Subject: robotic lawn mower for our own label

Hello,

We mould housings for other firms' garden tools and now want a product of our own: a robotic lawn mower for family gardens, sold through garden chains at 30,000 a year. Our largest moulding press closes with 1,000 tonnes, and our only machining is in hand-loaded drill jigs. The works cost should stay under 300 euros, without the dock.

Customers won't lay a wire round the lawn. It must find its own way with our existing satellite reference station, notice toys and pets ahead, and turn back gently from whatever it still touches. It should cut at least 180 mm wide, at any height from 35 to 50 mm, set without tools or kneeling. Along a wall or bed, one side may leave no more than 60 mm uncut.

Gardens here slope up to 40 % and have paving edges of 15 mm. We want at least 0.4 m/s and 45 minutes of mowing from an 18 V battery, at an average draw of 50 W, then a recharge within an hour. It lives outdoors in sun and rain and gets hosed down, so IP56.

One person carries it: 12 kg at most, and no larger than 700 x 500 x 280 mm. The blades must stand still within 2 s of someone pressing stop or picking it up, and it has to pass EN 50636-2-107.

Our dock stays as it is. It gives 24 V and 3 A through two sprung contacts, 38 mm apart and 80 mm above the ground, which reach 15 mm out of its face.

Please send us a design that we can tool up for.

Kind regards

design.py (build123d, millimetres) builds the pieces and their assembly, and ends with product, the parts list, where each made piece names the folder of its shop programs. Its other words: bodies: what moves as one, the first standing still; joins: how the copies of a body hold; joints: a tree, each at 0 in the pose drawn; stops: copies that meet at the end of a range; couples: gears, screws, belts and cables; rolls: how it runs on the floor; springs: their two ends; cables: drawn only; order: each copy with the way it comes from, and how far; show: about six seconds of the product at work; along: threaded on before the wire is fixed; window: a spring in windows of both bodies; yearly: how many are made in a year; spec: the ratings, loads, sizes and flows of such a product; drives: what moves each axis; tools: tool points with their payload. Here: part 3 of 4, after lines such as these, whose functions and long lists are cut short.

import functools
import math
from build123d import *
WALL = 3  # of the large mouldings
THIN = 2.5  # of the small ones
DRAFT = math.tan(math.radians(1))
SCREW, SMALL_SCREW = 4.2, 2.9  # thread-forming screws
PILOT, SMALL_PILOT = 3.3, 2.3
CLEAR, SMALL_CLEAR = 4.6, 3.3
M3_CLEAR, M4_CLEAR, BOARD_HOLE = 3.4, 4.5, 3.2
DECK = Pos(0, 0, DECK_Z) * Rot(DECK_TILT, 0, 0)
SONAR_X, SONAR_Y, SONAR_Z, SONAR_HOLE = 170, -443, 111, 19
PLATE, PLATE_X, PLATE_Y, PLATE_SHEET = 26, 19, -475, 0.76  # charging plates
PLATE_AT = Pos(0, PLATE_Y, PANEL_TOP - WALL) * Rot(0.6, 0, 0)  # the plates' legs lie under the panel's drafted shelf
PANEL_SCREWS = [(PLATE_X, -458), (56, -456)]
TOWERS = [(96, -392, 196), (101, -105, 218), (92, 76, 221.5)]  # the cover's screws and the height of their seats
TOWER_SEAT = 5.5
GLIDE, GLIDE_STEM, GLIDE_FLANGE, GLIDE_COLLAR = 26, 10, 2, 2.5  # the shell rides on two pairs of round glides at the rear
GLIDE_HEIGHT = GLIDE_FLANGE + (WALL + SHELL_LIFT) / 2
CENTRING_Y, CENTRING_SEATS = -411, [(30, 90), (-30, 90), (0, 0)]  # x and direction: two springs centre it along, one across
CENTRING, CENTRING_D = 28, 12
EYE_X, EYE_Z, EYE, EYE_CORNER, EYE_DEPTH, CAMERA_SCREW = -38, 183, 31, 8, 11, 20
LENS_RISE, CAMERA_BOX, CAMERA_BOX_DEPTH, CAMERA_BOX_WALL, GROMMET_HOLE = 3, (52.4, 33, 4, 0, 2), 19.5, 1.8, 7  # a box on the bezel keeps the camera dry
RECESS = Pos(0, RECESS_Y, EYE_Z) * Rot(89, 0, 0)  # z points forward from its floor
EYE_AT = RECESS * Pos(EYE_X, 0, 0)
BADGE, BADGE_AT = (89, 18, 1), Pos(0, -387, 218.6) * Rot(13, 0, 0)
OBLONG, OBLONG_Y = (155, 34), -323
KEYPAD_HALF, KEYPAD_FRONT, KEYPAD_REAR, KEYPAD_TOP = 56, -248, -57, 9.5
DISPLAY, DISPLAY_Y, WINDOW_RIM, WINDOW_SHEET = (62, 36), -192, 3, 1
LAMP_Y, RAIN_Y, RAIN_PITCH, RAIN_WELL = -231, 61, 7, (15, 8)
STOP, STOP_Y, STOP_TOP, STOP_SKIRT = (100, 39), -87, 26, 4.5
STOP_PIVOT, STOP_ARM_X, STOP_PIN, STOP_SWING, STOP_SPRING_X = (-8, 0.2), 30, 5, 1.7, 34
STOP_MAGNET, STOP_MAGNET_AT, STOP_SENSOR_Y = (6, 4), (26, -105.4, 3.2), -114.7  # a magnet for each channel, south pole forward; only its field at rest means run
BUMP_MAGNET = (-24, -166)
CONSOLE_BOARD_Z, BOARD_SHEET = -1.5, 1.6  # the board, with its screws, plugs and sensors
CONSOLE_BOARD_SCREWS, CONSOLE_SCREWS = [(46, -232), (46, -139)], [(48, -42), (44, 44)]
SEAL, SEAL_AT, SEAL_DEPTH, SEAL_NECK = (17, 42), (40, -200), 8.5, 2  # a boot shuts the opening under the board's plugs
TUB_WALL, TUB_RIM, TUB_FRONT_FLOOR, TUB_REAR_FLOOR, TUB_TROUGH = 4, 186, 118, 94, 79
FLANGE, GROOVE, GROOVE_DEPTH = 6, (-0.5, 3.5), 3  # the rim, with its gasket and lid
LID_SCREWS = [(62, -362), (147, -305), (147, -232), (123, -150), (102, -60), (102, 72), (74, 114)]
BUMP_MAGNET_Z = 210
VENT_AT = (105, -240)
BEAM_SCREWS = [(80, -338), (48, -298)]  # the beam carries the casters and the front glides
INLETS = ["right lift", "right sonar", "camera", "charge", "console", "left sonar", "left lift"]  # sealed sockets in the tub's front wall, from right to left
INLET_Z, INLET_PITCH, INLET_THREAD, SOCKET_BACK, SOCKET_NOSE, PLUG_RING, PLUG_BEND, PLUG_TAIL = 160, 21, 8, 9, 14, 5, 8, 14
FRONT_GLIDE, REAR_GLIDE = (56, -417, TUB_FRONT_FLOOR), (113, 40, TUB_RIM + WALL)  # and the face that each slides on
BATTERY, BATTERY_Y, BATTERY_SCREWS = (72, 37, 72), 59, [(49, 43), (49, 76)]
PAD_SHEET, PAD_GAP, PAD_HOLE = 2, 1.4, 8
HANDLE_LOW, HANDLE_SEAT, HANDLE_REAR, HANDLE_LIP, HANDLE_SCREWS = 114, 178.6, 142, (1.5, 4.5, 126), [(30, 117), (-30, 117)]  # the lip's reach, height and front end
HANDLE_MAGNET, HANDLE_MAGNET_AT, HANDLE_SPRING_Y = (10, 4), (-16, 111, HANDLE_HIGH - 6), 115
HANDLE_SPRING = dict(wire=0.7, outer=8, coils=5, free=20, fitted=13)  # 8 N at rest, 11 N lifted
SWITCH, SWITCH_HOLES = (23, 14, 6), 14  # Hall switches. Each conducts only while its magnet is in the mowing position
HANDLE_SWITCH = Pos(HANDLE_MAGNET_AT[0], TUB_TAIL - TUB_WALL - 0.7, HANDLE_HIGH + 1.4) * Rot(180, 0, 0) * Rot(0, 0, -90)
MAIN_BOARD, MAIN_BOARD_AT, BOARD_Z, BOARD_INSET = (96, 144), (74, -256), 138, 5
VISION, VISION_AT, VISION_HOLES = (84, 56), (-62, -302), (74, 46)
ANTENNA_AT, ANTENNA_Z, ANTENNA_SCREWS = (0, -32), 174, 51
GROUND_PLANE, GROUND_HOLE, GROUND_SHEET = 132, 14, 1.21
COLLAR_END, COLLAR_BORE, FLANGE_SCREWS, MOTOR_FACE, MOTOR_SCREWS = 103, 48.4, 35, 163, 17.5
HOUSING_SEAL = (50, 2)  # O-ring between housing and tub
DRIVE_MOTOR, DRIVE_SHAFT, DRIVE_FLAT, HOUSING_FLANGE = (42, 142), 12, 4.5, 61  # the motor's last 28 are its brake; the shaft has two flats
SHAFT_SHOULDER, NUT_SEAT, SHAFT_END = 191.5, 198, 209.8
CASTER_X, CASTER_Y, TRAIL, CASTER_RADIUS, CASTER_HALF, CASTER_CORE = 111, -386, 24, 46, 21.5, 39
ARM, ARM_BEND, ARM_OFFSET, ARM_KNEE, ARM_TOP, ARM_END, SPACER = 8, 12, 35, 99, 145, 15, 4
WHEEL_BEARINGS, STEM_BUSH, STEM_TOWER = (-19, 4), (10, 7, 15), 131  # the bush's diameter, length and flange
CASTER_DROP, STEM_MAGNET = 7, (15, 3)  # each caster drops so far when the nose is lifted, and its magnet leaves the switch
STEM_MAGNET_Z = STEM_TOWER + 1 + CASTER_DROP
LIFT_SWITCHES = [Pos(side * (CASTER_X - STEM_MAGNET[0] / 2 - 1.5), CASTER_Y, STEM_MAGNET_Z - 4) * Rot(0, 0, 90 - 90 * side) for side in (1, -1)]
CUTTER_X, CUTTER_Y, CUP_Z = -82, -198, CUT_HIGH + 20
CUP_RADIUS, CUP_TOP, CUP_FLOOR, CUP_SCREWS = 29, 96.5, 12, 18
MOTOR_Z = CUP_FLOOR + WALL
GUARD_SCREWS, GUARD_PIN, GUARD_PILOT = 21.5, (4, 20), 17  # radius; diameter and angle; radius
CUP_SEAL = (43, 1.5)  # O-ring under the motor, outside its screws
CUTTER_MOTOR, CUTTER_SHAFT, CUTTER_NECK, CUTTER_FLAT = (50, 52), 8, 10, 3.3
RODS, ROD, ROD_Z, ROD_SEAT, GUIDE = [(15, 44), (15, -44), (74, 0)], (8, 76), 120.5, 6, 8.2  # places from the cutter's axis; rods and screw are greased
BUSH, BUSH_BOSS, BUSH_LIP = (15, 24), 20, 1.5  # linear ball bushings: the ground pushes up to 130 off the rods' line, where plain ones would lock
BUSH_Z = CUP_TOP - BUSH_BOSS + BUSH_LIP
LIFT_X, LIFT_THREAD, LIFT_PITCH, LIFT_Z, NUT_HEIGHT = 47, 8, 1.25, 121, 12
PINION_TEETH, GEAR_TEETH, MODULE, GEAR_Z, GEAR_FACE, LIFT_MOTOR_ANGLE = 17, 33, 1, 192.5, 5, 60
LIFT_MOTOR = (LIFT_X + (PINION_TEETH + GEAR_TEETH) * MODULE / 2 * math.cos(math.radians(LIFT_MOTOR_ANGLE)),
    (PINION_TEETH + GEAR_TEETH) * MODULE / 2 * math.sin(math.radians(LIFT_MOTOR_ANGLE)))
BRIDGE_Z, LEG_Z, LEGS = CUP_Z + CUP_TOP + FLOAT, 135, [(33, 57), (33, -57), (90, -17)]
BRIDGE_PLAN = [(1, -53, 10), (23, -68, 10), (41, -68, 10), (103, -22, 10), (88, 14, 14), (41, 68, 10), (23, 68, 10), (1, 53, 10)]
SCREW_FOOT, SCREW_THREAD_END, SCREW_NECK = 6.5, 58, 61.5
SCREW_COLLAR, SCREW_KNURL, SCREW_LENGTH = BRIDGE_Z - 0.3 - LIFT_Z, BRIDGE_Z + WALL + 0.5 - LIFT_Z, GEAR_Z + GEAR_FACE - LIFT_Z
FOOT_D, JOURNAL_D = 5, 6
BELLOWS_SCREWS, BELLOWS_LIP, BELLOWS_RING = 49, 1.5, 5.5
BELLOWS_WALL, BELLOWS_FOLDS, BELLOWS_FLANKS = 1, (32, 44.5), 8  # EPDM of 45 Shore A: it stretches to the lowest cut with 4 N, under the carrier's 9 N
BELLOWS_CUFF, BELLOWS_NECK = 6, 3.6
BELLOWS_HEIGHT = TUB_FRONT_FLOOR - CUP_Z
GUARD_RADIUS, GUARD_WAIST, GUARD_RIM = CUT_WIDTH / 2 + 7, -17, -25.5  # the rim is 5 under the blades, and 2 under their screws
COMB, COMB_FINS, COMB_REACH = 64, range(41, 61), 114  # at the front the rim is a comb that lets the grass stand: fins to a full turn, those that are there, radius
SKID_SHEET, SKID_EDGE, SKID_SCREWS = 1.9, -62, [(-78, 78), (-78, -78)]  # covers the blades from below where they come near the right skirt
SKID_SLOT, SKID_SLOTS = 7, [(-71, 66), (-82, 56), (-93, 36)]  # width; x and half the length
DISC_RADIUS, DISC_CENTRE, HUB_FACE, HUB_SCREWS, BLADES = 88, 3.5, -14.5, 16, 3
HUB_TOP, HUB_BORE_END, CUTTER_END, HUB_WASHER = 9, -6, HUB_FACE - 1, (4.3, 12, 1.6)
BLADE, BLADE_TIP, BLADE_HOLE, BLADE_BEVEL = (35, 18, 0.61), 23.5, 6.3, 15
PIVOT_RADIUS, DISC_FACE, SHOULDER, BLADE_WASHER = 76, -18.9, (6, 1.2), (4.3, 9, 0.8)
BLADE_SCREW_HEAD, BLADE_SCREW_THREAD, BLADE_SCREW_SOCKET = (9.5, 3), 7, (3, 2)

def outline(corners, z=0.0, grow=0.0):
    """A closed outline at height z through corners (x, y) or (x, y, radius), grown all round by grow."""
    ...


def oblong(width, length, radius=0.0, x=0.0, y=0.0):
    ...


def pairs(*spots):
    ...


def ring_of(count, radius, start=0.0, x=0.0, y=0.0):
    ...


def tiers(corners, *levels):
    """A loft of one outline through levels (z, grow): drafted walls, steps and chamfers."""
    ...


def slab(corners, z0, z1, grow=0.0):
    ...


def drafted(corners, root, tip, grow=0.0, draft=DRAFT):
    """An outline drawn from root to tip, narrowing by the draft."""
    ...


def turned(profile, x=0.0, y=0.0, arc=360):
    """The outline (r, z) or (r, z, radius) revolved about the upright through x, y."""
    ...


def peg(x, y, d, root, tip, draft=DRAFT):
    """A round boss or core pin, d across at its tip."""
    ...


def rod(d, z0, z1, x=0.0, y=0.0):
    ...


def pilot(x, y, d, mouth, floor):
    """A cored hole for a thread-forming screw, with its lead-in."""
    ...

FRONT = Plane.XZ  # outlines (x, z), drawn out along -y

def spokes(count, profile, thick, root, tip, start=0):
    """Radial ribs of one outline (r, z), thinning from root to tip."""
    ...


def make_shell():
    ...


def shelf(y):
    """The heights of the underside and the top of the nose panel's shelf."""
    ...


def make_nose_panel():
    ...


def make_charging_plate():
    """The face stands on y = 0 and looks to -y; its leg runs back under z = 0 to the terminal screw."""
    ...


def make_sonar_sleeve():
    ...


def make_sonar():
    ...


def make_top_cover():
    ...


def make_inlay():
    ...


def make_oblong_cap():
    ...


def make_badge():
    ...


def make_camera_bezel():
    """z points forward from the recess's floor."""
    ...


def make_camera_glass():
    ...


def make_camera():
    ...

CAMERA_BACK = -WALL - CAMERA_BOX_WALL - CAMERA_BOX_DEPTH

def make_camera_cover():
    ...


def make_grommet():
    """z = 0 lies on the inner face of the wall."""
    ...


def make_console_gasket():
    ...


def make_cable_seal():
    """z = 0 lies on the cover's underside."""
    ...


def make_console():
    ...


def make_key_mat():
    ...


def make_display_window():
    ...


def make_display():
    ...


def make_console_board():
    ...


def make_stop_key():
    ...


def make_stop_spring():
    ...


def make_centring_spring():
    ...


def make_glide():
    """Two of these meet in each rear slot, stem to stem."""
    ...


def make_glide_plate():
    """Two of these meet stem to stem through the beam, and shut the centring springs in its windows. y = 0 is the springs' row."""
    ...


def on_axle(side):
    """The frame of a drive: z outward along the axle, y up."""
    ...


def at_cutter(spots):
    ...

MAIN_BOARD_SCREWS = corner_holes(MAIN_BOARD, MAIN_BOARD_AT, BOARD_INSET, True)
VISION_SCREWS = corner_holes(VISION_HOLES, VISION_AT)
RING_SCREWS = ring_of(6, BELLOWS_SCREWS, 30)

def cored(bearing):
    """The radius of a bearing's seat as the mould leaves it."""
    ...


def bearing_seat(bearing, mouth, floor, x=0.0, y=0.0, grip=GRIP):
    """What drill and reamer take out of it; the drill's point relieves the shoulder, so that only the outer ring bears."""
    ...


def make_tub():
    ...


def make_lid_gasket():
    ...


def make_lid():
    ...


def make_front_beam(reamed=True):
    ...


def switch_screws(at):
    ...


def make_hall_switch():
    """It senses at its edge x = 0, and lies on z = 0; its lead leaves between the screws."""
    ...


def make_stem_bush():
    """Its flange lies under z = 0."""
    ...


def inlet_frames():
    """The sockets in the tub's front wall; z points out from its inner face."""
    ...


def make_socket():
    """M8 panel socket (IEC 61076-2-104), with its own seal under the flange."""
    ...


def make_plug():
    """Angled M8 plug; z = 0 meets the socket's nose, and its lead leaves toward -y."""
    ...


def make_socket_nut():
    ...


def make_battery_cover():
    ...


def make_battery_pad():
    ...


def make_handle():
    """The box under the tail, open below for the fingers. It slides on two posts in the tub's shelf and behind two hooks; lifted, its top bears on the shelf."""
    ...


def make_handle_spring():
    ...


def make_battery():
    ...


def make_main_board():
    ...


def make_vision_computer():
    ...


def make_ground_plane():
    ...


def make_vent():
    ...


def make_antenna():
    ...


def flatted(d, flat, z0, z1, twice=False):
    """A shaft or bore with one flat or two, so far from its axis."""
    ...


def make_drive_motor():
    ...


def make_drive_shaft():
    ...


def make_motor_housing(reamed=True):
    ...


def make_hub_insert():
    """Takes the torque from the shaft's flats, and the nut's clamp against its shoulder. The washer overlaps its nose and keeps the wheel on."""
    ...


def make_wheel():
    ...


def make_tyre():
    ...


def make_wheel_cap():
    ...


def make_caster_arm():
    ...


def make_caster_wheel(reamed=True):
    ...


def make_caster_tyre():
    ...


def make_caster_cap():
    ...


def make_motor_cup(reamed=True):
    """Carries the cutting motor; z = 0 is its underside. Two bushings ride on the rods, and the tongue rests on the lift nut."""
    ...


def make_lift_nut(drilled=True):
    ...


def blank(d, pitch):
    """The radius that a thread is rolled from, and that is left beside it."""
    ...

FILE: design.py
@functools.cache
def make_lift_screw():
    foot, top, major, neck = FOOT_D / 2, JOURNAL_D / 2, LIFT_THREAD / 2, blank(LIFT_THREAD, LIFT_PITCH)
    with BuildPart() as screw:
        add(turned([(0, 0), (foot - 0.5, 0), (foot, 0.5), (foot, SCREW_FOOT), (major, SCREW_FOOT), (major, SCREW_THREAD_END), (neck, SCREW_THREAD_END), (neck, SCREW_NECK),
            (major, SCREW_NECK), (major, SCREW_COLLAR), (top, SCREW_COLLAR), (top, SCREW_LENGTH - 0.5), (top - 0.5, SCREW_LENGTH), (0, SCREW_LENGTH)]))
    return screw.part


def teeth(count, z0, z1):
    """Involute teeth of 20 degrees, with 0.15 of backlash in the pair; one tooth points to +x."""
    pitch, slope = count * MODULE / 2, math.radians(20)
    base, root = pitch * math.cos(slope), pitch - 1.25 * MODULE
    involute = lambda r: math.tan(a := math.acos(min(base / r, 1))) - a
    radii = [max(base, root) + (pitch + MODULE - max(base, root)) * k / 4 for k in range(5)]
    flank = [(r, (math.pi * MODULE / 2 - 0.075) / (2 * pitch) + involute(pitch) - involute(r)) for r in radii]
    edges = []
    for k in range(count):
        at = lambda r, a, k=k: Vector(r * math.cos(a + k * math.tau / count), r * math.sin(a + k * math.tau / count), z0)
        up, down = [at(r, -a) for r, a in flank], [at(r, a) for r, a in reversed(flank)]
        gap = [down[-1], at(root, flank[0][1] + 0.01), at(root, math.tau / count - flank[0][1] - 0.01), at(flank[0][0], math.tau / count - flank[0][1])]
        edges += [Edge.make_spline(up), Edge.make_line(up[-1], down[0]), Edge.make_spline(down), *(Edge.make_line(a, b) for a, b in zip(gap, gap[1:]))]
    return Solid.extrude(Face(Wire(edges)), (0, 0, z1 - z0))

@functools.cache
def make_lift_gear():
    with BuildPart() as gear:
        add(teeth(GEAR_TEETH, 0, GEAR_FACE))
        add(turned([(5.6, 2.4), (12.9, 2.4), (13, GEAR_FACE + 1), (5.5, GEAR_FACE + 1)]), mode=Mode.SUBTRACT)
        add(peg(0, 0, 11, 1, BRIDGE_Z + WALL + 0.3 - GEAR_Z))
        Hole((JOURNAL_D - 0.06) / 2)
    return gear.part


@functools.cache
def make_lift_pinion():
    with BuildPart() as pinion:
        add(teeth(PINION_TEETH, 0, GEAR_FACE))
        add(turned([(3.7, 2.6), (5.6, 2.6), (5.7, GEAR_FACE + 1), (3.6, GEAR_FACE + 1)]), mode=Mode.SUBTRACT)
        add(flatted(3.96, 1.48, -1, 6), mode=Mode.SUBTRACT)
    return pinion.part


LIFT_MOTOR_SCREWS = ring_of(2, 8.5, LIFT_MOTOR_ANGLE + 90)


@functools.cache
def make_lift_motor():
    with BuildPart() as motor:
        add(turned([(0, -50), (11, -50, 1), (11, -44), (12.2, -44), (12.2, -21), (12.5, -21), (12.5, 0), (3.5, 0), (3.5, 2.5), (2.03, 2.5), (2.03, -8), (0, -8)]))
        with Locations(*LIFT_MOTOR_SCREWS):
            Hole(1.5, 6)
    return motor.part


@functools.cache
def make_lift_shaft():
    with BuildPart() as shaft:
        add([rod(4, -7.9, GEAR_Z - BRIDGE_Z), flatted(4, 1.5, GEAR_Z - BRIDGE_Z, GEAR_Z + GEAR_FACE - BRIDGE_Z)])
    return shaft.part


@functools.cache
def make_lift_bridge():
    top, rod_top, well = BRIDGE_Z + WALL, ROD_Z + ROD[1], BRIDGE_Z + BUSH_Z + BUSH[1] - CUP_TOP + 0.3
    with BuildPart() as bridge:
        add(drafted(BRIDGE_PLAN, BRIDGE_Z, top + 5))
        add(tiers(BRIDGE_PLAN, (top, -2.4), (top + 6, -2.2)), mode=Mode.SUBTRACT)
        add([peg(x, y, 13, top - 1, rod_top + THIN) for x, y in RODS] + [peg(x, y, 13.4, BRIDGE_Z + 1, LEG_Z, DRAFT * 0.6) for x, y in LEGS])
        add([peg(x, y, BUSH[0] + 5.4, top - 1, well + THIN) for x, y in RODS[:2]])  # wells that the bushings rise into
        add([peg(x, y, BUSH[0] + 1, BRIDGE_Z - 1, well) for x, y in RODS[:2]], mode=Mode.SUBTRACT)
        add([pilot(x, y, ROD[0] + play, mouth, rod_top + 0.3) for (x, y), mouth, play in zip(RODS, (well, well, BRIDGE_Z), (0.1, 0.1, 0.25))]
            + [peg(x, y, 8.8, top + 0.1, LEG_Z + WALL, DRAFT * 0.6) for x, y in LEGS], mode=Mode.SUBTRACT)
        add([rod(CLEAR, LEG_Z - 1, LEG_Z + 4, x, y) for x, y in LEGS]
            + [rod(JOURNAL_D + 0.2, BRIDGE_Z - 1, top + 1, LIFT_X, 0), rod(7.2, BRIDGE_Z - 1, top + 1, *LIFT_MOTOR)], mode=Mode.SUBTRACT)
        add([rod(M3_CLEAR, BRIDGE_Z - 1, top + 1, LIFT_MOTOR[0] + x, LIFT_MOTOR[1] + y) for x, y in LIFT_MOTOR_SCREWS], mode=Mode.SUBTRACT)
    return bridge.part


def bellows_line():
    """The middle of the bellows' wall, from the cup's underside up to the tub's floor. Its cuff is stretched over the cup, and seals without the guard."""
    step, cuff = (BELLOWS_HEIGHT - BELLOWS_CUFF - BELLOWS_NECK) / BELLOWS_FLANKS, CUP_RADIUS + 0.7
    return [(25.4, -BELLOWS_LIP / 2), (cuff, -BELLOWS_LIP / 2), (cuff, BELLOWS_CUFF - 1.5), (BELLOWS_FOLDS[0], BELLOWS_CUFF),
            *((BELLOWS_FOLDS[k % 2], BELLOWS_CUFF + step * k) for k in range(1, BELLOWS_FLANKS + 1)),
            (BELLOWS_FOLDS[0] + 1.5, BELLOWS_HEIGHT - BELLOWS_LIP / 2), (45.5, BELLOWS_HEIGHT - BELLOWS_LIP / 2)]


@functools.cache
def make_bellows():
    line = [Vector(r, z) for r, z in bellows_line()]
    ways = [(b - a).normalized() for a, b in zip(line, line[1:])]
    lip = BELLOWS_LIP * 1.2  # before it is squeezed
    walls = [lip] * 3 + [BELLOWS_WALL] * (len(line) - 5) + [lip] * 2
    across = [Vector(-(a + b).Y, (a + b).X) * (wall / 2 / (1 + a.dot(b))) for a, b, wall in zip(ways[:1] + ways, ways + ways[-1:], walls)]
    turns = [a.cross(b).Z for a, b in zip(ways[:1] + ways, ways + ways[-1:])]
    inside, outside = ([(*tuple(p + way * half)[:2], 0.6 if way * turn < 0 else 0) for p, half, turn in zip(line, across, turns)] for way in (1, -1))  # with round crests
    with BuildPart() as bellows:
        add(turned(inside + outside[::-1]))
    return bellows.part


@functools.cache
def make_bellows_ring():
    """Clamps the bellows' lip under the tub; z = 0 lies on the tub."""
    with BuildPart() as ring:
        add(turned([(43, -BELLOWS_LIP), (46.2, -BELLOWS_LIP), (46.3, 0), (49, 0), (48.9, -BELLOWS_RING), (43.1, -BELLOWS_RING, 1)]))
        add([peg(x, y, 7.4, 0, -BELLOWS_RING) - rod(92.6, -BELLOWS_LIP, 1) for x, y in RING_SCREWS])
        with Locations(*RING_SCREWS):
            Hole(SMALL_CLEAR / 2)
    return ring.part


@functools.cache
def make_disc_guard():
    """A collar centres it between the cup's bosses, and a pin clocks it."""
    top, low, inside, (pin, angle) = -BELLOWS_LIP, -BELLOWS_LIP - THIN, GUARD_RADIUS - THIN, GUARD_PIN
    section = [(GUARD_PILOT - 2, 3), (GUARD_PILOT - 0.6, 3), (GUARD_PILOT - 0.05, 2.4), (GUARD_PILOT, 0), (24.9, 0), (25, top), (52, top, 40), (GUARD_RADIUS - 1, top - 4.5, 6),
        (GUARD_RADIUS, GUARD_WAIST), (GUARD_RADIUS - 0.15, GUARD_RIM), (inside + 0.15, GUARD_RIM), (inside, GUARD_WAIST), (inside - 1, low - 4.3, 3.5), (52, low, 40),
        (GUARD_PILOT - 2.2, low)]
    gap = turned([(inside - 1, GUARD_RIM - 1), (GUARD_RADIUS + 1, GUARD_RIM - 1), (GUARD_RADIUS + 1, GUARD_WAIST), (inside - 1, GUARD_WAIST)], arc=(len(COMB_FINS) - 1) * 360 / COMB)
    ramp = [(inside + 0.1, GUARD_WAIST + 0.5), (inside + 0.25, GUARD_RIM), (GUARD_RADIUS - 0.3, GUARD_RIM), (COMB_REACH, GUARD_WAIST), (GUARD_RADIUS - 1.5, GUARD_WAIST + 7)]
    fin = (FRONT * slab(ramp, -2, 2)) & tiers(oblong(400, 2.4), (GUARD_RIM - 1, -0.15), (GUARD_WAIST, 0), (GUARD_WAIST + 9, -0.15))
    with BuildPart() as guard:
        add(turned(section))
        add(spokes(12, [(47, top - 1), (47, top + 2.5), (52, top + 2.5), (GUARD_RADIUS - 9, top - 3.4), (GUARD_RADIUS - 9, top - 5)], 1.8, top - 6, top + 3))
        add(Rot(0, 0, angle) * turned([(0, -1), (pin / 2 + 0.05, -1), (pin / 2, 4), (pin / 2 - 0.6, 5), (0, 5)], GUARD_SCREWS))
        add(Rot(0, 0, COMB_FINS[0] * 360 / COMB) * gap, mode=Mode.SUBTRACT)
        add([Rot(0, 0, k * 360 / COMB) * fin for k in COMB_FINS])
        add([turned([(0, GUARD_RIM), (4.7, GUARD_RIM), (4.85, GUARD_WAIST), (4.75, GUARD_RIM + 14, 1), (0, GUARD_RIM + 14)], x, y) for x, y in SKID_SCREWS])
        add([pilot(x, y, PILOT, GUARD_RIM, GUARD_RIM + 12) for x, y in SKID_SCREWS], mode=Mode.SUBTRACT)
        with PolarLocations(GUARD_SCREWS, 4):
            Hole(CLEAR / 2)
    return guard.part


def skid_plan():
    """Its outer edge follows the guard's rim, and runs out on tangents to the ears."""
    ear = SKID_SCREWS[0][1] + 8
    apex = GUARD_RADIUS / math.cos(math.pi / 4 - math.acos(GUARD_RADIUS / math.hypot(ear, ear)))
    return [(SKID_EDGE, -ear, 5), (SKID_EDGE, ear, 5), (-ear, ear, 6), (-apex, 0, GUARD_RADIUS), (-ear, -ear, 6)]


@functools.cache
def make_skid():
    with BuildPart() as skid:
        with BuildSketch():
            add(Face(outline(skid_plan())))
            for x, half in SKID_SLOTS:
                with Locations((x, 0)):
                    SlotCenterToCenter(2 * half, SKID_SLOT, rotation=90, mode=Mode.SUBTRACT)
        extrude(amount=SKID_SHEET, dir=(0, 0, 1))
        with Locations(*SKID_SCREWS):
            Hole(CLEAR / 2)
    return skid.part


@functools.cache
def make_cutter_motor():
    d, length = CUTTER_MOTOR
    with BuildPart() as motor:
        add(turned([(0, length), (d / 2 - 2, length, 2), (d / 2 - 2, length - 7), (d / 2, length - 7), (d / 2, 0.7), (d / 2 - 0.7, 0), (11, 0), (11, -WALL),
            (CUTTER_NECK / 2 + 0.03, -WALL), (CUTTER_NECK / 2 + 0.03, 40), (0, 40)]))
        with PolarLocations(CUP_SCREWS, 4, 45):
            Hole(2, 7)
    return motor.part


@functools.cache
def make_cutter_shaft():
    """z = 0 is the cup's underside. Its end is 8 h7."""
    d = CUTTER_SHAFT - 0.015
    with BuildPart() as shaft:
        add([rod(CUTTER_NECK, HUB_TOP, MOTOR_Z + 39.9), rod(d, HUB_BORE_END + 1, HUB_TOP), flatted(d, CUTTER_FLAT, CUTTER_END, HUB_BORE_END + 1)])
        add(rod(4, CUTTER_END - 1, CUTTER_END + 10), mode=Mode.SUBTRACT)
    return shaft.part


@functools.cache
def make_disc_hub(machined=True):
    """Its neck is reamed 8 H7 and drawn up against the shaft's shoulder; under the neck a cast flat drives it."""
    end, core = HUB_FACE - 2, cored(CUTTER_SHAFT)
    with BuildPart() as hub:
        add(turned([(0, end), (6.9, end), (7, HUB_FACE), (21.6, HUB_FACE), (21.6, HUB_FACE + 1.5), (21.3, HUB_FACE + 4.5, 1), (7.2, HUB_FACE + 4.5, 1.5), (6.7, HUB_TOP),
            (0, HUB_TOP)]))
        add(Solid.make_loft([flatted(CUTTER_SHAFT + play, CUTTER_FLAT + play / 2, z, z + 1).faces().sort_by(Axis.Z)[0].outer_wire()
            for z, play in ((end, 0.45), (HUB_BORE_END + 0.5, 0.1))], ruled=True), mode=Mode.SUBTRACT)
        add(turned([(0, HUB_BORE_END), (core - 0.35, HUB_BORE_END), (core, HUB_TOP - 0.6), (core + 0.6, HUB_TOP), (0, HUB_TOP)]), mode=Mode.SUBTRACT)
        if machined:
            add([bearing_seat(CUTTER_SHAFT, HUB_TOP, HUB_BORE_END, grip=0)] + [rod(4, HUB_FACE - 1, HUB_FACE + 6, x, y) for x, y in ring_of(3, HUB_SCREWS, 60)], mode=Mode.SUBTRACT)
    return hub.part


@functools.cache
def make_disc():
    low = HUB_FACE - DISC_CENTRE
    section = [(7.1, HUB_FACE), (28, HUB_FACE, 10), (48, DISC_FACE + THIN, 10), (DISC_RADIUS - 2.2, DISC_FACE + THIN), (DISC_RADIUS - 2.1, DISC_FACE + 5),
        (DISC_RADIUS - 0.1, DISC_FACE + 5), (DISC_RADIUS, DISC_FACE), (47.6, DISC_FACE, 12), (27.6, low, 8), (7.1, low)]
    with BuildPart() as disc:
        add(turned(section))
        add([peg(x, y, 10, DISC_FACE + 1, DISC_FACE + 9.5) for x, y in ring_of(BLADES, PIVOT_RADIUS)])
        add(spokes(6, [(30, HUB_FACE - 1.5), (30, HUB_FACE), (DISC_RADIUS - 1, DISC_FACE + 4.6), (DISC_RADIUS - 1, DISC_FACE + 1), (48, DISC_FACE + 1)], 1.8,
            DISC_FACE, HUB_FACE + 1, 30))
        for x, y in ring_of(BLADES, PIVOT_RADIUS):  # the insert's seat, and a pocket for the washer that the blade runs on
            add([rod(5, DISC_FACE, DISC_FACE + 7.8, x, y), rod(BLADE_WASHER[1] + 0.3, DISC_FACE - 1, DISC_FACE + BLADE_WASHER[2], x, y)], mode=Mode.SUBTRACT)
        with PolarLocations(HUB_SCREWS, 3, 60):
            Hole(M4_CLEAR / 2)
    return disc.part


@functools.cache
def make_blade():
    """Its pivot is the origin; both long edges are ground."""
    length, width, sheet = BLADE
    run = sheet / math.tan(math.radians(BLADE_BEVEL))
    with BuildPart() as blade:
        with BuildSketch(Plane.YZ.offset(BLADE_TIP - length)):
            Polygon((-width / 2, 0), (width / 2, 0), (width / 2 - run, sheet), (run - width / 2, sheet), align=None)
        extrude(amount=length)
        Hole(BLADE_HOLE / 2)
    return blade.part


@functools.cache
def make_blade_screw():
    """A shoulder screw, M4; z = 0 is the shoulder's seat, and the thread points to -z."""
    (shoulder, high), (head, thick) = SHOULDER, BLADE_SCREW_HEAD
    with BuildPart() as screw:
        add(turned([(0, -BLADE_SCREW_THREAD), (2, -BLADE_SCREW_THREAD), (2, -0.7), (blank(4, 0.7), -0.7), (blank(4, 0.7), 0), (shoulder / 2, 0), (shoulder / 2, high),
            (head / 2, high), (head / 2, high + thick - 1), (head / 2 - 1, high + thick), (0, high + thick)]))
        with BuildSketch(Plane.XY.offset(high + thick)):
            RegularPolygon(BLADE_SCREW_SOCKET[0] / 2, 6, major_radius=False)
        extrude(amount=-BLADE_SCREW_SOCKET[1], mode=Mode.SUBTRACT)
    return screw.part


@functools.cache
def pan_screw(d, length, tapping=True):
    head, high = (1.9 * d, 0.83 * d) if tapping else {3: (5.6, 2.4), 4: (8, 3.1)}[d]
    tip = [(0.1 * d, -length), (d / 2, 0.8 * d - length)] if tapping else [(0.38 * d, -length), (d / 2, 0.12 * d - length)]
    with BuildPart() as screw:
        add(turned([(0, -length), *tip, (d / 2, 0), (head / 2, 0), (head / 2, high * 0.55), (head * 0.32, high), (0, high)]))
        add([tiers(oblong(*size), (high * 0.35, -0.08 * d), (high + 0.1, 0)) for size in ((d, 0.24 * d), (0.24 * d, d))], mode=Mode.SUBTRACT)
    return screw.part


@functools.cache
def washer(bore, outside, thick):
    """Also a bearing's ring, a spacer or a magnet."""
    with BuildPart() as part:
        Cylinder(outside / 2, thick, align=(Align.CENTER, Align.CENTER, Align.MIN))
        if bore:
            Hole(bore / 2)
    return part.part


@functools.cache
def make_ring_terminal():
    """Its barrel points to +x."""
    with BuildPart() as terminal:
        with BuildSketch():
            Circle(4)
            Rectangle(8, 3.6, align=(Align.MIN, Align.CENTER))
        extrude(amount=-0.8)
        with BuildSketch(Plane.YZ.offset(6)):
            with Locations((0, -1.9)):
                Circle(1.8)
        extrude(amount=6)
        Hole(2.15)
    return terminal.part


@functools.cache
def make_insert():
    with BuildPart() as insert:
        Cylinder(2.5, 6, align=(Align.CENTER, Align.CENTER, Align.MAX))
        Hole(2)
    return insert.part


@functools.cache
def dowel(d, length):
    with BuildPart() as pin:
        Cylinder(d / 2, length, align=(Align.CENTER, Align.CENTER, Align.MIN))
        chamfer(pin.edges().filter_by(GeomType.CIRCLE), d / 10)
    return pin.part


@functools.cache
def make_lock_nut():
    with BuildPart() as nut:
        with BuildSketch():
            RegularPolygon(6.5, 6, major_radius=False)
        extrude(amount=6.8)
        add(turned([(0, 6.8), (6.1, 6.8), (5.2, 9.2), (0, 9.2)]))
        Hole(4)
    return nut.part


@functools.cache
def o_ring(bore, cord):
    with BuildPart() as ring:
        Torus((bore + cord) / 2, cord / 2)
    return ring.part


def o_ring_groove(bore, cord, face, way):
    """Squeezes the cord by a quarter."""
    middle, half, floor = (bore + cord) / 2, 0.7 * cord, face + way * 0.75 * cord
    return turned([(middle - half - 0.05, face - way * 0.3), (middle + half + 0.05, face - way * 0.3), (middle + half - 0.05, floor), (middle - half + 0.05, floor)])


@functools.cache
def make_push_on_clip():
    """Its rim bears at z = 0, and its teeth bite further along the rod."""
    with BuildPart() as clip:
        add(turned([(ARM / 2, 1), (5, 0), (6.5, 0), (6.5, 0.4), (5.2, 0.4), (ARM / 2, 1.5)]))
    return clip.part


@functools.cache
def make_shaft_seal():
    with BuildPart() as seal:
        add(turned([(8.2, 0), (10.5, 0), (10.5, 4), (6.4, 4), (DRIVE_SHAFT / 2, 1.2), (6.8, 0.8), (7.4, 3), (8.2, 3)]))
    return seal.part


SIDES = (1, -1)  # left, right
UP = Rot(180, 0, 0)  # a screw that goes in from below
CUTTER = Pos(CUTTER_X, CUTTER_Y, CUP_Z)
CASTERS = [Pos(side * CASTER_X, CASTER_Y, 0) for side in SIDES]
CASTER_HUBS = [at * Pos(0, TRAIL, CASTER_RADIUS) * Rot(0, 90, 0) for at in CASTERS]
PIVOTS = [CUTTER * Rot(0, 0, k * 360 / BLADES) * Pos(PIVOT_RADIUS, 0, DISC_FACE) for k in range(BLADES)]
LIFT_SCREW_AT, LIFT_MOTOR_AT = at_cutter([(LIFT_X, 0), LIFT_MOTOR])
GLIDES = pairs(FRONT_GLIDE, REAR_GLIDE)
GLIDE_SEAM = GLIDE_FLANGE - GLIDE_HEIGHT  # where two stems meet, from the face that they slide on
SPRING_SEATS = [Pos(x, CENTRING_Y, FRONT_GLIDE[2] + GLIDE_SEAM) * Rot(0, 0, turn) * Rot(0, 90, 0) * Pos(0, 0, -CENTRING / 2) for x, turn in CENTRING_SEATS]
HANDLE_SPRING_SEAT = Pos(0, HANDLE_SPRING_Y, HANDLE_SEAT - HANDLE_SPRING["fitted"])
INLET = dict(zip(INLETS, inlet_frames()))
RISING = ("camera", "console")  # these plugs' leads leave upward
PLUGS = {name: at * Pos(0, 0, SOCKET_NOSE) * Rot(0, 0, 180 * (name in RISING)) for name, at in INLET.items()}
FOUR_POLE = [name for name in INLETS if name != "console"]
TERMINALS = [Pos(x, y, shelf(y)[0] - 0.01 - PLATE_SHEET) * Rot(0, 0, 180 * (x < 0)) for x, y in pairs(PANEL_SCREWS[0])]
STOP_SEATS = [DECK * Pos(side * STOP_SPRING_X, STOP_Y, -THIN) for side in SIDES]


def facing(x, y, z):
    """A frame whose z points forward."""
    return Pos(x, y, z) * Rot(90, 0, 0)


if __name__ == "__main__":
    screw, short_screw, small_screw, long_small_screw = pan_screw(SCREW, 16), pan_screw(SCREW, 13), pan_screw(SMALL_SCREW, 9.5), pan_screw(SMALL_SCREW, 13)
    assembly = Compound(children=[
        Location() * make_tub(),  # Tub-1
        Pos(0, 0, TUB_RIM - GROOVE_DEPTH) * make_lid_gasket(),  # Lid gasket-1
        Location() * make_lid(),  # Lid-1
        *[Pos(x, y, TUB_RIM + WALL) * screw for x, y in pairs(*LID_SCREWS)],  # Lid screw
        *[INLET[name] * make_socket() for name in FOUR_POLE],  # Socket
        INLET["console"] * make_socket(),  # Console socket-1
        *[at * Pos(0, 0, TUB_WALL) * make_socket_nut() for at in INLET.values()],  # Socket nut
        *[PLUGS[name] * make_plug() for name in FOUR_POLE],  # Plug
        PLUGS["console"] * make_plug(),  # Console plug-1
        *[at * make_hall_switch() for at in LIFT_SWITCHES],  # Lift switch
        HANDLE_SWITCH * make_hall_switch(),  # Handle switch-1
        *[at * Pos(x, y, SWITCH[2] / 2) * small_screw for at in (*LIFT_SWITCHES, HANDLE_SWITCH) for x, y, _ in switch_screws(Location())],  # Switch screw
        Pos(*VENT_AT, TUB_RIM + WALL) * make_vent(),  # Vent-1
        Pos(*BUMP_MAGNET, BUMP_MAGNET_Z) * washer(3, 8, 3),  # Bump magnet-1
        Pos(*BUMP_MAGNET, BUMP_MAGNET_Z + 3) * small_screw,  # Magnet screw-1
        Pos(*ANTENNA_AT, ANTENNA_Z) * make_antenna(),  # Antenna-1
        Pos(*ANTENNA_AT, ANTENNA_Z - GROUND_SHEET) * make_ground_plane(),  # Ground plane-1
        *[Pos(x, y, ANTENNA_Z - GROUND_SHEET) * UP * small_screw for x, y in ring_of(4, ANTENNA_SCREWS, 45, *ANTENNA_AT)],  # Antenna screw
        Pos(*MAIN_BOARD_AT, BOARD_Z) * make_main_board(),  # Main board-1
        Pos(*VISION_AT, BOARD_Z) * make_vision_computer(),  # Vision computer-1
        *[Pos(x, y, BOARD_Z + BOARD_SHEET) * small_screw for x, y in MAIN_BOARD_SCREWS + VISION_SCREWS],  # Board screw
        Location() * make_handle(),  # Handle-1
        Pos(*HANDLE_MAGNET_AT) * washer(0, *HANDLE_MAGNET),  # Handle magnet-1
        HANDLE_SPRING_SEAT * make_handle_spring(),  # Handle spring-1
        *[Pos(x, y, TUB_RIM - GROOVE_DEPTH) * washer(4.3, 12, 1) for x, y in HANDLE_SCREWS],  # Handle washer
        *[Pos(x, y, TUB_RIM - GROOVE_DEPTH + 1) * short_screw for x, y in HANDLE_SCREWS],  # Handle screw
        Pos(0, BATTERY_Y, TUB_REAR_FLOOR) * make_battery(),  # Battery-1
        Pos(0, 0, TUB_REAR_FLOOR - PAD_GAP) * make_battery_pad(),  # Battery pad-1
        Location() * make_battery_cover(),  # Battery cover-1
        *[Pos(x, y, TUB_REAR_FLOOR - 4) * UP * screw for x, y in pairs(*BATTERY_SCREWS)],  # Battery screw
        *[on_axle(side) * make_motor_housing() for side in SIDES],  # Motor housing
        *[on_axle(side) * Pos(0, 0, COLLAR_END + 0.75) * o_ring(*HOUSING_SEAL) for side in SIDES],  # O-ring
        *[on_axle(side) * Pos(x, y, COLLAR_END + 4) * screw for side in SIDES for x, y in ring_of(4, FLANGE_SCREWS, 45)],  # Housing screw
        *[on_axle(side) * Pos(0, 0, MOTOR_FACE) * make_drive_motor() for side in SIDES],  # Drive motor
        *[on_axle(side) * Pos(0, 0, MOTOR_FACE) * make_drive_shaft() for side in SIDES],  # Drive shaft
        *[on_axle(side) * Pos(x, y, MOTOR_FACE + 3) * washer(3.05, 6, 1) for side in SIDES for x, y in ring_of(4, MOTOR_SCREWS)],  # Sealing washer
        *[on_axle(side) * Pos(x, y, MOTOR_FACE + 4) * pan_screw(3, 10, False) for side in SIDES for x, y in ring_of(4, MOTOR_SCREWS)],  # Drive motor screw
        *[on_axle(side) * Pos(0, 0, MOTOR_FACE + 3) * washer(14.9, 21, 5) for side in SIDES],  # Axle bearing outer
        *[on_axle(side) * Pos(0, 0, MOTOR_FACE + 3) * washer(DRIVE_SHAFT, 14.9, 5) for side in SIDES],  # Axle bearing inner
        *[on_axle(side) * Pos(0, 0, MOTOR_FACE + 8) * make_shaft_seal() for side in SIDES],  # Shaft seal
        *[on_axle(side) * make_wheel() for side in SIDES],  # Wheel
        *[on_axle(side) * make_hub_insert() for side in SIDES],  # Hub insert
        *[on_axle(side) * make_tyre() for side in SIDES],  # Tyre
        *[on_axle(side) * Pos(0, 0, NUT_SEAT) * washer(8.4, 16, 1.6) for side in SIDES],  # Wheel washer
        *[on_axle(side) * Pos(0, 0, NUT_SEAT + 1.6) * make_lock_nut() for side in SIDES],  # Wheel nut
        *[on_axle(side) * make_wheel_cap() for side in SIDES],  # Wheel cap
        Location() * make_front_beam(),  # Front beam-1
        *[Pos(x, y, TUB_FRONT_FLOOR - WALL) * UP * screw for x, y in pairs(*BEAM_SCREWS)],  # Beam screw
        *[at * seat * make_stem_bush() for at in CASTERS for seat in (Pos(0, 0, TUB_FRONT_FLOOR - WALL), Pos(0, 0, STEM_TOWER) * UP)],  # Stem bush
        *[at * make_caster_arm() for at in CASTERS],  # Caster arm
        *[at * Pos(0, 0, ARM_KNEE + ARM_BEND) * washer(ARM + 0.1, 14, TUB_FRONT_FLOOR - WALL - 1 - ARM_KNEE - ARM_BEND) for at in CASTERS],  # Stem spacer
        *[at * Pos(0, 0, STEM_MAGNET_Z) * washer(ARM + 0.1, *STEM_MAGNET) for at in CASTERS],  # Stem magnet
        *[at * Pos(0, 0, STEM_MAGNET_Z + STEM_MAGNET[1]) * make_push_on_clip() for at in CASTERS],  # Stem clip
        *[at * Pos(0, 0, WHEEL_BEARINGS[0] - SPACER) * washer(ARM + 0.1, 10.5, SPACER) for at in CASTER_HUBS],  # Hub spacer
        *[at * Pos(0, 0, WHEEL_BEARINGS[1] + 7) * make_push_on_clip() for at in CASTER_HUBS],  # Hub clip
        *[at * Pos(0, 0, z) * washer(12.5, 22, 7) for at in CASTER_HUBS for z in WHEEL_BEARINGS],  # Hub bearing outer
        *[at * Pos(0, 0, z) * washer(ARM, 12.5, 7) for at in CASTER_HUBS for z in WHEEL_BEARINGS],  # Hub bearing inner
        *[at * make_caster_wheel() for at in CASTER_HUBS],  # Caster wheel
        *[at * make_caster_tyre() for at in CASTER_HUBS],  # Caster tyre
        *[at * make_caster_cap() for at in CASTER_HUBS],  # Caster cap
        *[Pos(x, y, ROD_Z) * dowel(*ROD) for x, y in at_cutter(RODS)],  # Guide rod
        Pos(*LIFT_SCREW_AT, LIFT_Z) * make_lift_screw(),  # Lift screw-1
        Pos(*LIFT_SCREW_AT, CUP_Z + CUP_TOP - WALL - NUT_HEIGHT) * make_lift_nut(),  # Lift nut-1
        Pos(*LIFT_SCREW_AT, GEAR_Z) * Rot(0, 0, LIFT_MOTOR_ANGLE) * make_lift_gear(),  # Lift gear-1
        Pos(*LIFT_MOTOR_AT, GEAR_Z) * Rot(0, 0, LIFT_MOTOR_ANGLE) * make_lift_pinion(),  # Lift pinion-1
        Pos(*LIFT_MOTOR_AT, BRIDGE_Z) * Rot(0, 0, LIFT_MOTOR_ANGLE) * make_lift_shaft(),  # Lift motor shaft-1
        Pos(*LIFT_MOTOR_AT, BRIDGE_Z) * make_lift_motor(),  # Lift motor-1
        *[Pos(*LIFT_MOTOR_AT, BRIDGE_Z + WALL) * Pos(x, y, 0) * pan_screw(3, 8, False) for x, y in LIFT_MOTOR_SCREWS],  # Lift motor screw
        Pos(CUTTER_X, CUTTER_Y, 0) * make_lift_bridge(),  # Lift bridge-1
        *[Pos(x, y, LEG_Z + WALL) * screw for x, y in at_cutter(LEGS)],  # Bridge screw
        CUTTER * make_motor_cup(),  # Motor cup-1
        *[CUTTER * Pos(x, y, BUSH_Z) * washer(ROD[0] + 0.01, *BUSH) for x, y in RODS[:2]],  # Ball bushing
        CUTTER * Pos(0, 0, MOTOR_Z) * make_cutter_motor(),  # Cutter motor-1
        *[CUTTER * Pos(x, y, CUP_FLOOR) * UP * pan_screw(4, 8, False) for x, y in ring_of(4, CUP_SCREWS, 45)],  # Cutter motor screw
        CUTTER * Pos(0, 0, MOTOR_Z - 0.56) * o_ring(*CUP_SEAL),  # Cup seal-1
        CUTTER * make_cutter_shaft(),  # Cutter shaft-1
        CUTTER * make_bellows(),  # Bellows-1
        Pos(CUTTER_X, CUTTER_Y, TUB_FRONT_FLOOR) * make_bellows_ring(),  # Bellows ring-1
        *[Pos(x, y, TUB_FRONT_FLOOR - BELLOWS_RING) * UP * long_small_screw for x, y in at_cutter(RING_SCREWS)],  # Ring screw
        CUTTER * make_disc_guard(),  # Disc guard-1
        *[CUTTER * Pos(x, y, -BELLOWS_LIP - THIN) * UP * short_screw for x, y in ring_of(4, GUARD_SCREWS)],  # Guard screw
        CUTTER * Pos(0, 0, GUARD_RIM - SKID_SHEET) * make_skid(),  # Skid-1
        *[CUTTER * Pos(x, y, GUARD_RIM - SKID_SHEET) * UP * short_screw for x, y in SKID_SCREWS],  # Skid screw
        CUTTER * make_disc_hub(),  # Disc hub-1
        CUTTER * Pos(0, 0, HUB_FACE - 2 - HUB_WASHER[2]) * washer(*HUB_WASHER),  # Hub washer-1
        CUTTER * Pos(0, 0, HUB_FACE - 2 - HUB_WASHER[2]) * UP * pan_screw(4, 10, False),  # Hub screw-1
        CUTTER * make_disc(),  # Disc-1
        *[CUTTER * Pos(x, y, HUB_FACE - DISC_CENTRE) * UP * pan_screw(4, 8, False) for x, y in ring_of(3, HUB_SCREWS, 60)],  # Disc screw
        *[at * Pos(0, 0, BLADE_WASHER[2]) * UP * make_insert() for at in PIVOTS],  # Blade insert
        *[at * washer(*BLADE_WASHER) for at in PIVOTS],  # Blade washer
        *[at * Pos(0, 0, -SHOULDER[1]) * make_blade() for at in PIVOTS],  # Blade
        *[at * UP * make_blade_screw() for at in PIVOTS],  # Blade screw
        *[at * make_centring_spring() for at in SPRING_SEATS],  # Centring spring
        Pos(0, CENTRING_Y, FRONT_GLIDE[2] + GLIDE_FLANGE) * Rot(0, 180, 0) * make_glide_plate(),  # Upper glide plate-1
        Pos(0, CENTRING_Y, FRONT_GLIDE[2] + GLIDE_SEAM - GLIDE_HEIGHT) * make_glide_plate(),  # Lower glide plate-1
        *[Pos(x, y, z + GLIDE_FLANGE) * UP * make_glide() for x, y, z in pairs(REAR_GLIDE)],  # Upper glide
        *[Pos(x, y, z + GLIDE_SEAM - GLIDE_HEIGHT) * make_glide() for x, y, z in pairs(REAR_GLIDE)],  # Lower glide
        *[Pos(x, y, z + GLIDE_SEAM - GLIDE_HEIGHT) * UP * pan_screw(SCREW, 22) for x, y, z in GLIDES],  # Glide screw
        Location() * make_shell(),  # Shell-1
        Location() * make_nose_panel(),  # Nose panel-1

        *[PLATE_AT * Pos(side * PLATE_X, 0, 0) * make_charging_plate() for side in SIDES],  # Charging plate
        *[at * make_ring_terminal() for at in TERMINALS],  # Ring terminal
        *[at * Pos(0, 0, -1.3) * washer(4.3, 9, 0.5) for at in TERMINALS],  # Terminal washer
        *[Pos(x, y, shelf(y)[0] - 0.01 - (PLATE_SHEET + 1.3) * (abs(x) == PLATE_X)) * UP * screw for x, y in pairs(*PANEL_SCREWS)],  # Panel screw
        *[facing(side * SONAR_X, SONAR_Y, SONAR_Z) * make_sonar_sleeve() for side in SIDES],  # Sonar sleeve
        *[facing(side * SONAR_X, SONAR_Y, SONAR_Z) * make_sonar() for side in SIDES],  # Sonar
        Location() * make_top_cover(),  # Top cover-1
        *[Pos(x, y, z - TOWER_SEAT) * UP * long_small_screw for x, y, z in pairs(*TOWERS)],  # Cover screw
        BADGE_AT * make_badge(),  # Badge-1
        EYE_AT * make_camera_bezel(),  # Camera bezel-1
        EYE_AT * make_camera_glass(),  # Camera glass-1
        EYE_AT * Pos(0, LENS_RISE, 0) * make_camera(),  # Camera-1
        EYE_AT * make_camera_cover(),  # Camera cover-1
        EYE_AT * Pos(0, LENS_RISE, CAMERA_BACK) * make_grommet(),  # Camera grommet-1
        *[EYE_AT * Pos(side * CAMERA_SCREW, LENS_RISE, -EYE_DEPTH - 2 - BOARD_SHEET) * UP * small_screw for side in SIDES],  # Camera screw
        DECK * make_inlay(),  # Inlay-1
        DECK * Pos(0, OBLONG_Y, 0) * make_oblong_cap(),  # Oblong cap-1
        DECK * make_console(),  # Console-1
        *[DECK * Pos(x, y, -THIN - WALL) * UP * small_screw for x, y in pairs(*CONSOLE_SCREWS)],  # Console screw
        DECK * Pos(0, 0, -THIN) * make_console_gasket(),  # Console gasket-1
        DECK * Pos(*SEAL_AT, -THIN - WALL) * make_cable_seal(),  # Cable seal-1
        *[DECK * Pos(x, y, -THIN - WALL - 1) * washer(3.05, 6, 1) for x, y in pairs(*CONSOLE_BOARD_SCREWS)],  # Keypad washer
        *[DECK * Pos(x, y, -THIN - WALL - 1) * UP * long_small_screw for x, y in pairs(*CONSOLE_BOARD_SCREWS)],  # Keypad screw
        DECK * make_key_mat(),  # Key mat-1
        DECK * Pos(0, DISPLAY_Y, KEYPAD_TOP - WINDOW_SHEET) * make_display_window(),  # Display window-1
        DECK * Pos(0, 0, CONSOLE_BOARD_Z) * make_console_board(),  # Console board-1
        DECK * Pos(0, DISPLAY_Y, CONSOLE_BOARD_Z + BOARD_SHEET) * make_display(),  # Display-1
        *[DECK * Pos(side * RAIN_PITCH / 2, RAIN_Y, 0.5) * dowel(2.5, 8) for side in SIDES],  # Rain pin
        DECK * make_stop_key(),  # Stop key-1
        *[DECK * facing(x, y + STOP_MAGNET[1] / 2, z) * washer(0, *STOP_MAGNET) for x, y, z in pairs(STOP_MAGNET_AT)],  # Stop magnet
        *[at * make_stop_spring() for at in STOP_SEATS],  # Stop spring
    ])


def made(material, finish, *names):
    return {name: {"folder": name.lower().replace(" ", "_"), "material": material, "finish": finish} for name in names}


def bought(what, *names, **words):
    return {name: {"bought": what, **words} for name in names}


def each(name, count, first=1):
    return [f"{name}-{k}" for k in range(first, first + count)]


def tapped(d, pitch, spots, z0, z1, male=False):
    return [{"male": male, "d": d, "pitch": pitch, "from": [x, y, z0], "to": [x, y, z1]} for x, y in spots]


def put(what, way=None, travel=None, **words):
    return {"put": [what] if isinstance(what, str) else what, **({"from": list(way), "travel": travel} if way else {}), **words}


def group(name, way, travel, *steps):
    """What is built aside and then put in as one."""
    return [{"group": name, "steps": list(steps)}, put("@" + name, way, travel)]


def spot(frame, x=0.0, y=0.0, z=0.0):
    return [round(v, 3) for v in (frame * Pos(x, y, z)).position]


ABOVE, BELOW, AHEAD, BEHIND, LEFT, RIGHT = (0, 0, 1), (0, 0, -1), (0, -1, 0), (0, 1, 0), (1, 0, 0), (-1, 0, 0)
DECK_UP, DECK_DOWN, EYE_FRONT, EYE_BACK = (tuple(round(way * v, 5) for v in Plane(frame).z_dir) for frame in (DECK, RECESS) for way in (1, -1))
PLATE_FRONT = tuple(round(-v, 5) for v in Plane(PLATE_AT).y_dir)
INLET_OUT, INLET_IN = (tuple(round(way * v, 5) for v in Plane(INLET["console"]).z_dir) for way in (1, -1))
HANDS = [(1, "left", LEFT, RIGHT), (2, "right", RIGHT, LEFT)]  # number, name, outward, inward
SLATE, SILVER, BLACK = "#62636f plastic", "#d0d3d4 plastic", "#1d1d1e plastic"
DRIVE_UNIT = "brushless planetary gear motor 42 mm, 18 V 20 W, 90:1, with Hall sensors and spring-applied brake 0.07 N m"
CUTTER_UNIT = "brushless motor 50 mm, 18 V 70 W 3000 rpm, with Hall sensors and shaft seal"
LIFT_UNIT = "DC gear motor 25 mm, 18 V 3 W 280 rpm, with Hall encoder"
CENTRE = [(0, 0)]

PIECES = {
    **made("ASA", SLATE, "Shell", "Nose panel"),
    **made("ASA", SILVER, "Top cover"),
    **made("ASA", "#71727e plastic", "Inlay", "Oblong cap", "Wheel cap"),
    **made("ASA", "#565761 plastic", "Console"),
    **made("ASA", "#f0453a plastic", "Stop key"),
    **made("ASA", BLACK, "Camera bezel", "Camera cover", "Caster cap"),
    **made("PC", "#55565e plastic", "Badge"),
    **made("PC", "clear", "Display window"),
    **made("PP-GF30", BLACK, "Tub", "Lid", "Handle", "Battery cover", "Disc guard", "Wheel", "Bellows ring"),
    **made("PP", BLACK, "Caster wheel"),
    **made("PA6-GF30", BLACK, "Front beam", "Motor housing", "Motor cup", "Lift bridge", "Disc"),
    **made("acetal (POM)", "white plastic", "Lift gear", "Lift pinion"),
    **{name: {"folder": "glide", "material": "acetal (POM)", "finish": BLACK} for name in ("Upper glide", "Lower glide")},
    **{name: {"folder": "glide_plate", "material": "acetal (POM)", "finish": BLACK} for name in ("Upper glide plate", "Lower glide plate")},
    **made("TPE", "black rubber", "Tyre", "Caster tyre"),
    **made("rubber EPDM", "black rubber", "Bellows", "Sonar sleeve", "Cable seal"),
    **made("silicone", "#62636f rubber", "Key mat", "Lid gasket"),
    **made("foam", "black rubber", "Battery pad", "Console gasket"),  # closed-cell EPDM
    **made("galvanised steel DX51D", "zinc steel", "Ground plane"),
    **made("brass C260", "nickel", "Charging plate"),
    **made("sintered steel", "blackened steel", "Hub insert"),
    **made("steel DC01", "black paint", "Skid"),
    **made("mild steel S235", "blackened steel", "Caster arm"),  # black zinc
    **made("stainless steel 420", "stainless steel", "Blade"),
    **made("stainless steel 304", "stainless steel", "Stop spring", "Centring spring", "Handle spring"),
    **made("FR4", "green", "Main board", "Console board"),
    "Lift nut": {"folder": "lift_nut", "material": "acetal (POM)", "finish": "white plastic", "threads": tapped(LIFT_THREAD, LIFT_PITCH, CENTRE, 0, NUT_HEIGHT)},
    "Lift screw": {"folder": "lift_screw", "material": "stainless steel 304", "finish": "stainless steel",
                   "threads": tapped(LIFT_THREAD, LIFT_PITCH, CENTRE, SCREW_FOOT, SCREW_THREAD_END, True)},
    "Disc hub": {"folder": "disc_hub", "material": "aluminium A380", "finish": "aluminium"},
    "Blade screw": {"folder": "blade_screw", "material": "bolt steel 23MnB4", "finish": "zinc steel", "threads": tapped(4, 0.7, CENTRE, -0.7, -BLADE_SCREW_THREAD, True)},
    **bought(DRIVE_UNIT, "Drive motor", finish="steel", grams=810, threads=tapped(3, 0.5, ring_of(4, MOTOR_SCREWS), 0, -7)),
    **bought(DRIVE_UNIT, "Drive shaft", finish="steel", grams=42, threads=tapped(8, 1.25, CENTRE, SHAFT_SHOULDER - MOTOR_FACE, SHAFT_END - MOTOR_FACE, True)),
    **bought(CUTTER_UNIT, "Cutter motor", finish="aluminium", grams=430, threads=tapped(4, 0.7, ring_of(4, CUP_SCREWS, 45), 0, 7)),
    **bought(CUTTER_UNIT, "Cutter shaft", finish="steel", grams=36, threads=tapped(4, 0.7, CENTRE, CUTTER_END, CUTTER_END + 10)),
    **bought(LIFT_UNIT, "Lift motor", finish="steel", grams=90, threads=tapped(3, 0.5, LIFT_MOTOR_SCREWS, 0, -6)),
    **bought(LIFT_UNIT, "Lift motor shaft", finish="steel", grams=1.7),
    **bought("lithium-ion battery pack 5S 18 V 2.5 Ah with protection board and thermistor", "Battery", finish="blue plastic", grams=370),
    **bought("RTK antenna with receiver, 90 mm, 5 V", "Antenna", finish="white plastic", grams=130),
    **bought("vision computer module 5 V 4 W with heat sink, Wi-Fi and Bluetooth", "Vision computer", finish="aluminium", grams=85),
    **bought("camera module 2 MP with M12 lens, USB 5 V", "Camera", finish=BLACK, grams=14),
    **bought("cover glass 28.4 x 28.4 x 1", "Camera glass", finish="clear", material="glass", grams=2),
    **bought("waterproof ultrasonic sensor 14 mm, 5 V", "Sonar", finish=BLACK, grams=9),
    **bought("graphic LCD module 128 x 64 with backlight and an 8-way flat tail, 3.3 V", "Display", finish="#dfe3ea plastic", grams=22),
    **bought("snap-in membrane vent for a 6 mm hole", "Vent", finish=BLACK, material="PP", grams=0.5),
    **bought("sealing grommet for a 7 mm hole and a 3.5 mm lead", "Camera grommet", finish="black rubber", material="rubber EPDM", grams=0.3),
    **bought("radial shaft seal 12 x 21 x 4", "Shaft seal", finish="black rubber", material="rubber NBR", grams=2),
    **bought("push-on clip for an 8 mm shaft", "Stem clip", "Hub clip", finish="zinc steel", material="spring steel", grams=0.4, flexible=True),
    **bought("stainless spacer 8.1 x 10.5 x 4", "Hub spacer", finish="stainless steel", material="stainless steel 304", grams=1.1),
    **bought("stainless spacer 8.1 x 14 x 3", "Stem spacer", finish="stainless steel", material="stainless steel 304", grams=2.4),
    **bought("flanged polymer plain bush 8 x 10 x 7, flange 15 x 1", "Stem bush", finish="#4a4a4c plastic", material="acetal (POM)", grams=0.4),
    **bought("neodymium ring magnet 15 x 8 x 3, epoxy-coated", "Stem magnet", finish=BLACK, grams=2.8),
    **bought("potted Hall switch 23 x 14 x 6, unipolar, open drain, 3.3 V, IP67", "Lift switch", "Handle switch", finish=BLACK, grams=4),
    **{name: {"bought": f"M8 panel socket IP67, {poles} poles, rear mounting, with seal and leads", "finish": "nickel", "grams": 7,
              "threads": tapped(INLET_THREAD, 1, CENTRE, 0, SOCKET_NOSE, True)} for name, poles in (("Socket", 4), ("Console socket", 8))},
    **{name: {"bought": f"M8 angled plug IP67, {poles} poles, moulded on its lead", "finish": BLACK, "grams": 6,
              "threads": tapped(INLET_THREAD, 1, CENTRE, -PLUG_RING, 0)} for name, poles in (("Plug", 4), ("Console plug", 8))},
    **bought("ISO4035 M8x1", "Socket nut"),
    **bought("wide washer ISO 7093 M4", "Handle washer", finish="stainless steel", material="stainless steel 304", grams=0.8),
    **bought("thick washer DIN 7349 M4", "Hub washer", finish="stainless steel", material="stainless steel 304", grams=1.2),
    **{f"{name} bearing {ring}": {"bought": f"ball bearing {size}-2RS", "finish": "steel", "grams": grams}
       for name, size, *masses in (("Axle", 6801, 4, 2), ("Hub", 608, 8.5, 3.5)) for ring, grams in zip(("outer", "inner"), masses)},
    **bought("bonded sealing washer M3", "Sealing washer", "Keypad washer", finish="zinc steel", grams=0.2),
    **bought("TAPPING 4.2x16", "Lid screw", "Battery screw", "Housing screw", "Beam screw", "Bridge screw", "Panel screw"),
    **bought("TAPPING 4.2x13", "Guard screw", "Skid screw", "Handle screw", finish="blackened steel"),
    **bought("TAPPING 4.2x22", "Glide screw", finish="blackened steel"),
    **bought("TAPPING 2.9x9.5", "Antenna screw", "Board screw", "Camera screw", "Console screw", "Magnet screw", "Switch screw"),
    **bought("TAPPING 2.9x13", "Cover screw", "Keypad screw", "Ring screw", finish="blackened steel"),
    # these and the blade screws carry a locking patch on the thread
    **bought("ISO7045 M3x8", "Lift motor screw"),
    **bought("ISO7045 M3x10", "Drive motor screw"),
    **bought("ISO7045 M4x8", "Disc screw", "Cutter motor screw"),
    **bought("ISO7045 M4x10", "Hub screw"),
    **bought("ISO7089 M4", "Blade washer"),
    **bought("DIN137 M4", "Terminal washer"),
    **bought("crimp ring terminal M4 for 1 mm2", "Ring terminal", finish="nickel", material="brass C260", grams=0.6),
    **bought("ISO7089 M8", "Wheel washer"),
    **bought("ISO7040 M8", "Wheel nut"),
    **bought("hardened and ground linear shaft 8 h6 x 76", "Guide rod", finish="steel", material="hardened shaft steel", grams=30),
    **bought("linear ball bushing LM8UU, 8 x 15 x 24", "Ball bushing", finish="steel", grams=14),
    **bought("ISO2338 2.5x8", "Rain pin", finish="stainless steel"),
    **bought("INSERT M4x6", "Blade insert"),
    **bought("ORING 50x2", "O-ring"),
    **bought("ORING 43x1.5", "Cup seal"),
    **bought("neodymium disc magnet 6 x 4, N48H, south pole marked", "Stop magnet", finish="nickel", grams=0.85),
    **bought("MAGNET 10x4", "Handle magnet"),
    **bought("neodymium ring magnet 8 x 3 x 3", "Bump magnet", finish="nickel", grams=1),
}

BODIES = {
    "chassis": ["Tub-1"],
    "shell": ["Shell-1", "Nose panel-1", "Top cover-1", "Badge-1", "Camera bezel-1", "Camera glass-1", "Camera-1", "Inlay-1", "Oblong cap-1", "Console-1", "Key mat-1",
              "Display window-1", "Console board-1", "Display-1", "Upper glide plate-1", "Lower glide plate-1", *each("Upper glide", 2), *each("Lower glide", 2),
              *each("Glide screw", 4), *each("Charging plate", 2),
              *each("Ring terminal", 2), *each("Terminal washer", 2), *each("Panel screw", 4), *each("Sonar sleeve", 2), *each("Sonar", 2), *each("Cover screw", 6),
              *each("Camera screw", 2), *each("Console screw", 4), *each("Keypad screw", 4), *each("Keypad washer", 4), *each("Rain pin", 2), *each("Stop spring", 2),
              "Console gasket-1", "Cable seal-1", "Camera cover-1", "Camera grommet-1"],
    "stop key": ["Stop key-1", *each("Stop magnet", 2)],
    "handle": ["Handle-1", "Handle magnet-1", *each("Handle washer", 2), *each("Handle screw", 2)],
    "lift nut": ["Lift nut-1"],
    "lift screw": ["Lift screw-1", "Lift gear-1"],
    "lift rotor": ["Lift motor shaft-1", "Lift pinion-1"],
    "carrier": ["Motor cup-1", *each("Ball bushing", 2), "Cup seal-1", "Cutter motor-1", *each("Cutter motor screw", 4), "Disc guard-1", *each("Guard screw", 4), "Skid-1",
                *each("Skid screw", 2)],
    "disc": ["Cutter shaft-1", "Disc hub-1", "Hub washer-1", "Hub screw-1", "Disc-1", *each("Disc screw", 3), *each("Blade insert", BLADES), *each("Blade washer", BLADES),
             *each("Blade screw", BLADES)],
    **{f"blade {k}": [f"Blade-{k}"] for k in range(1, BLADES + 1)},
}
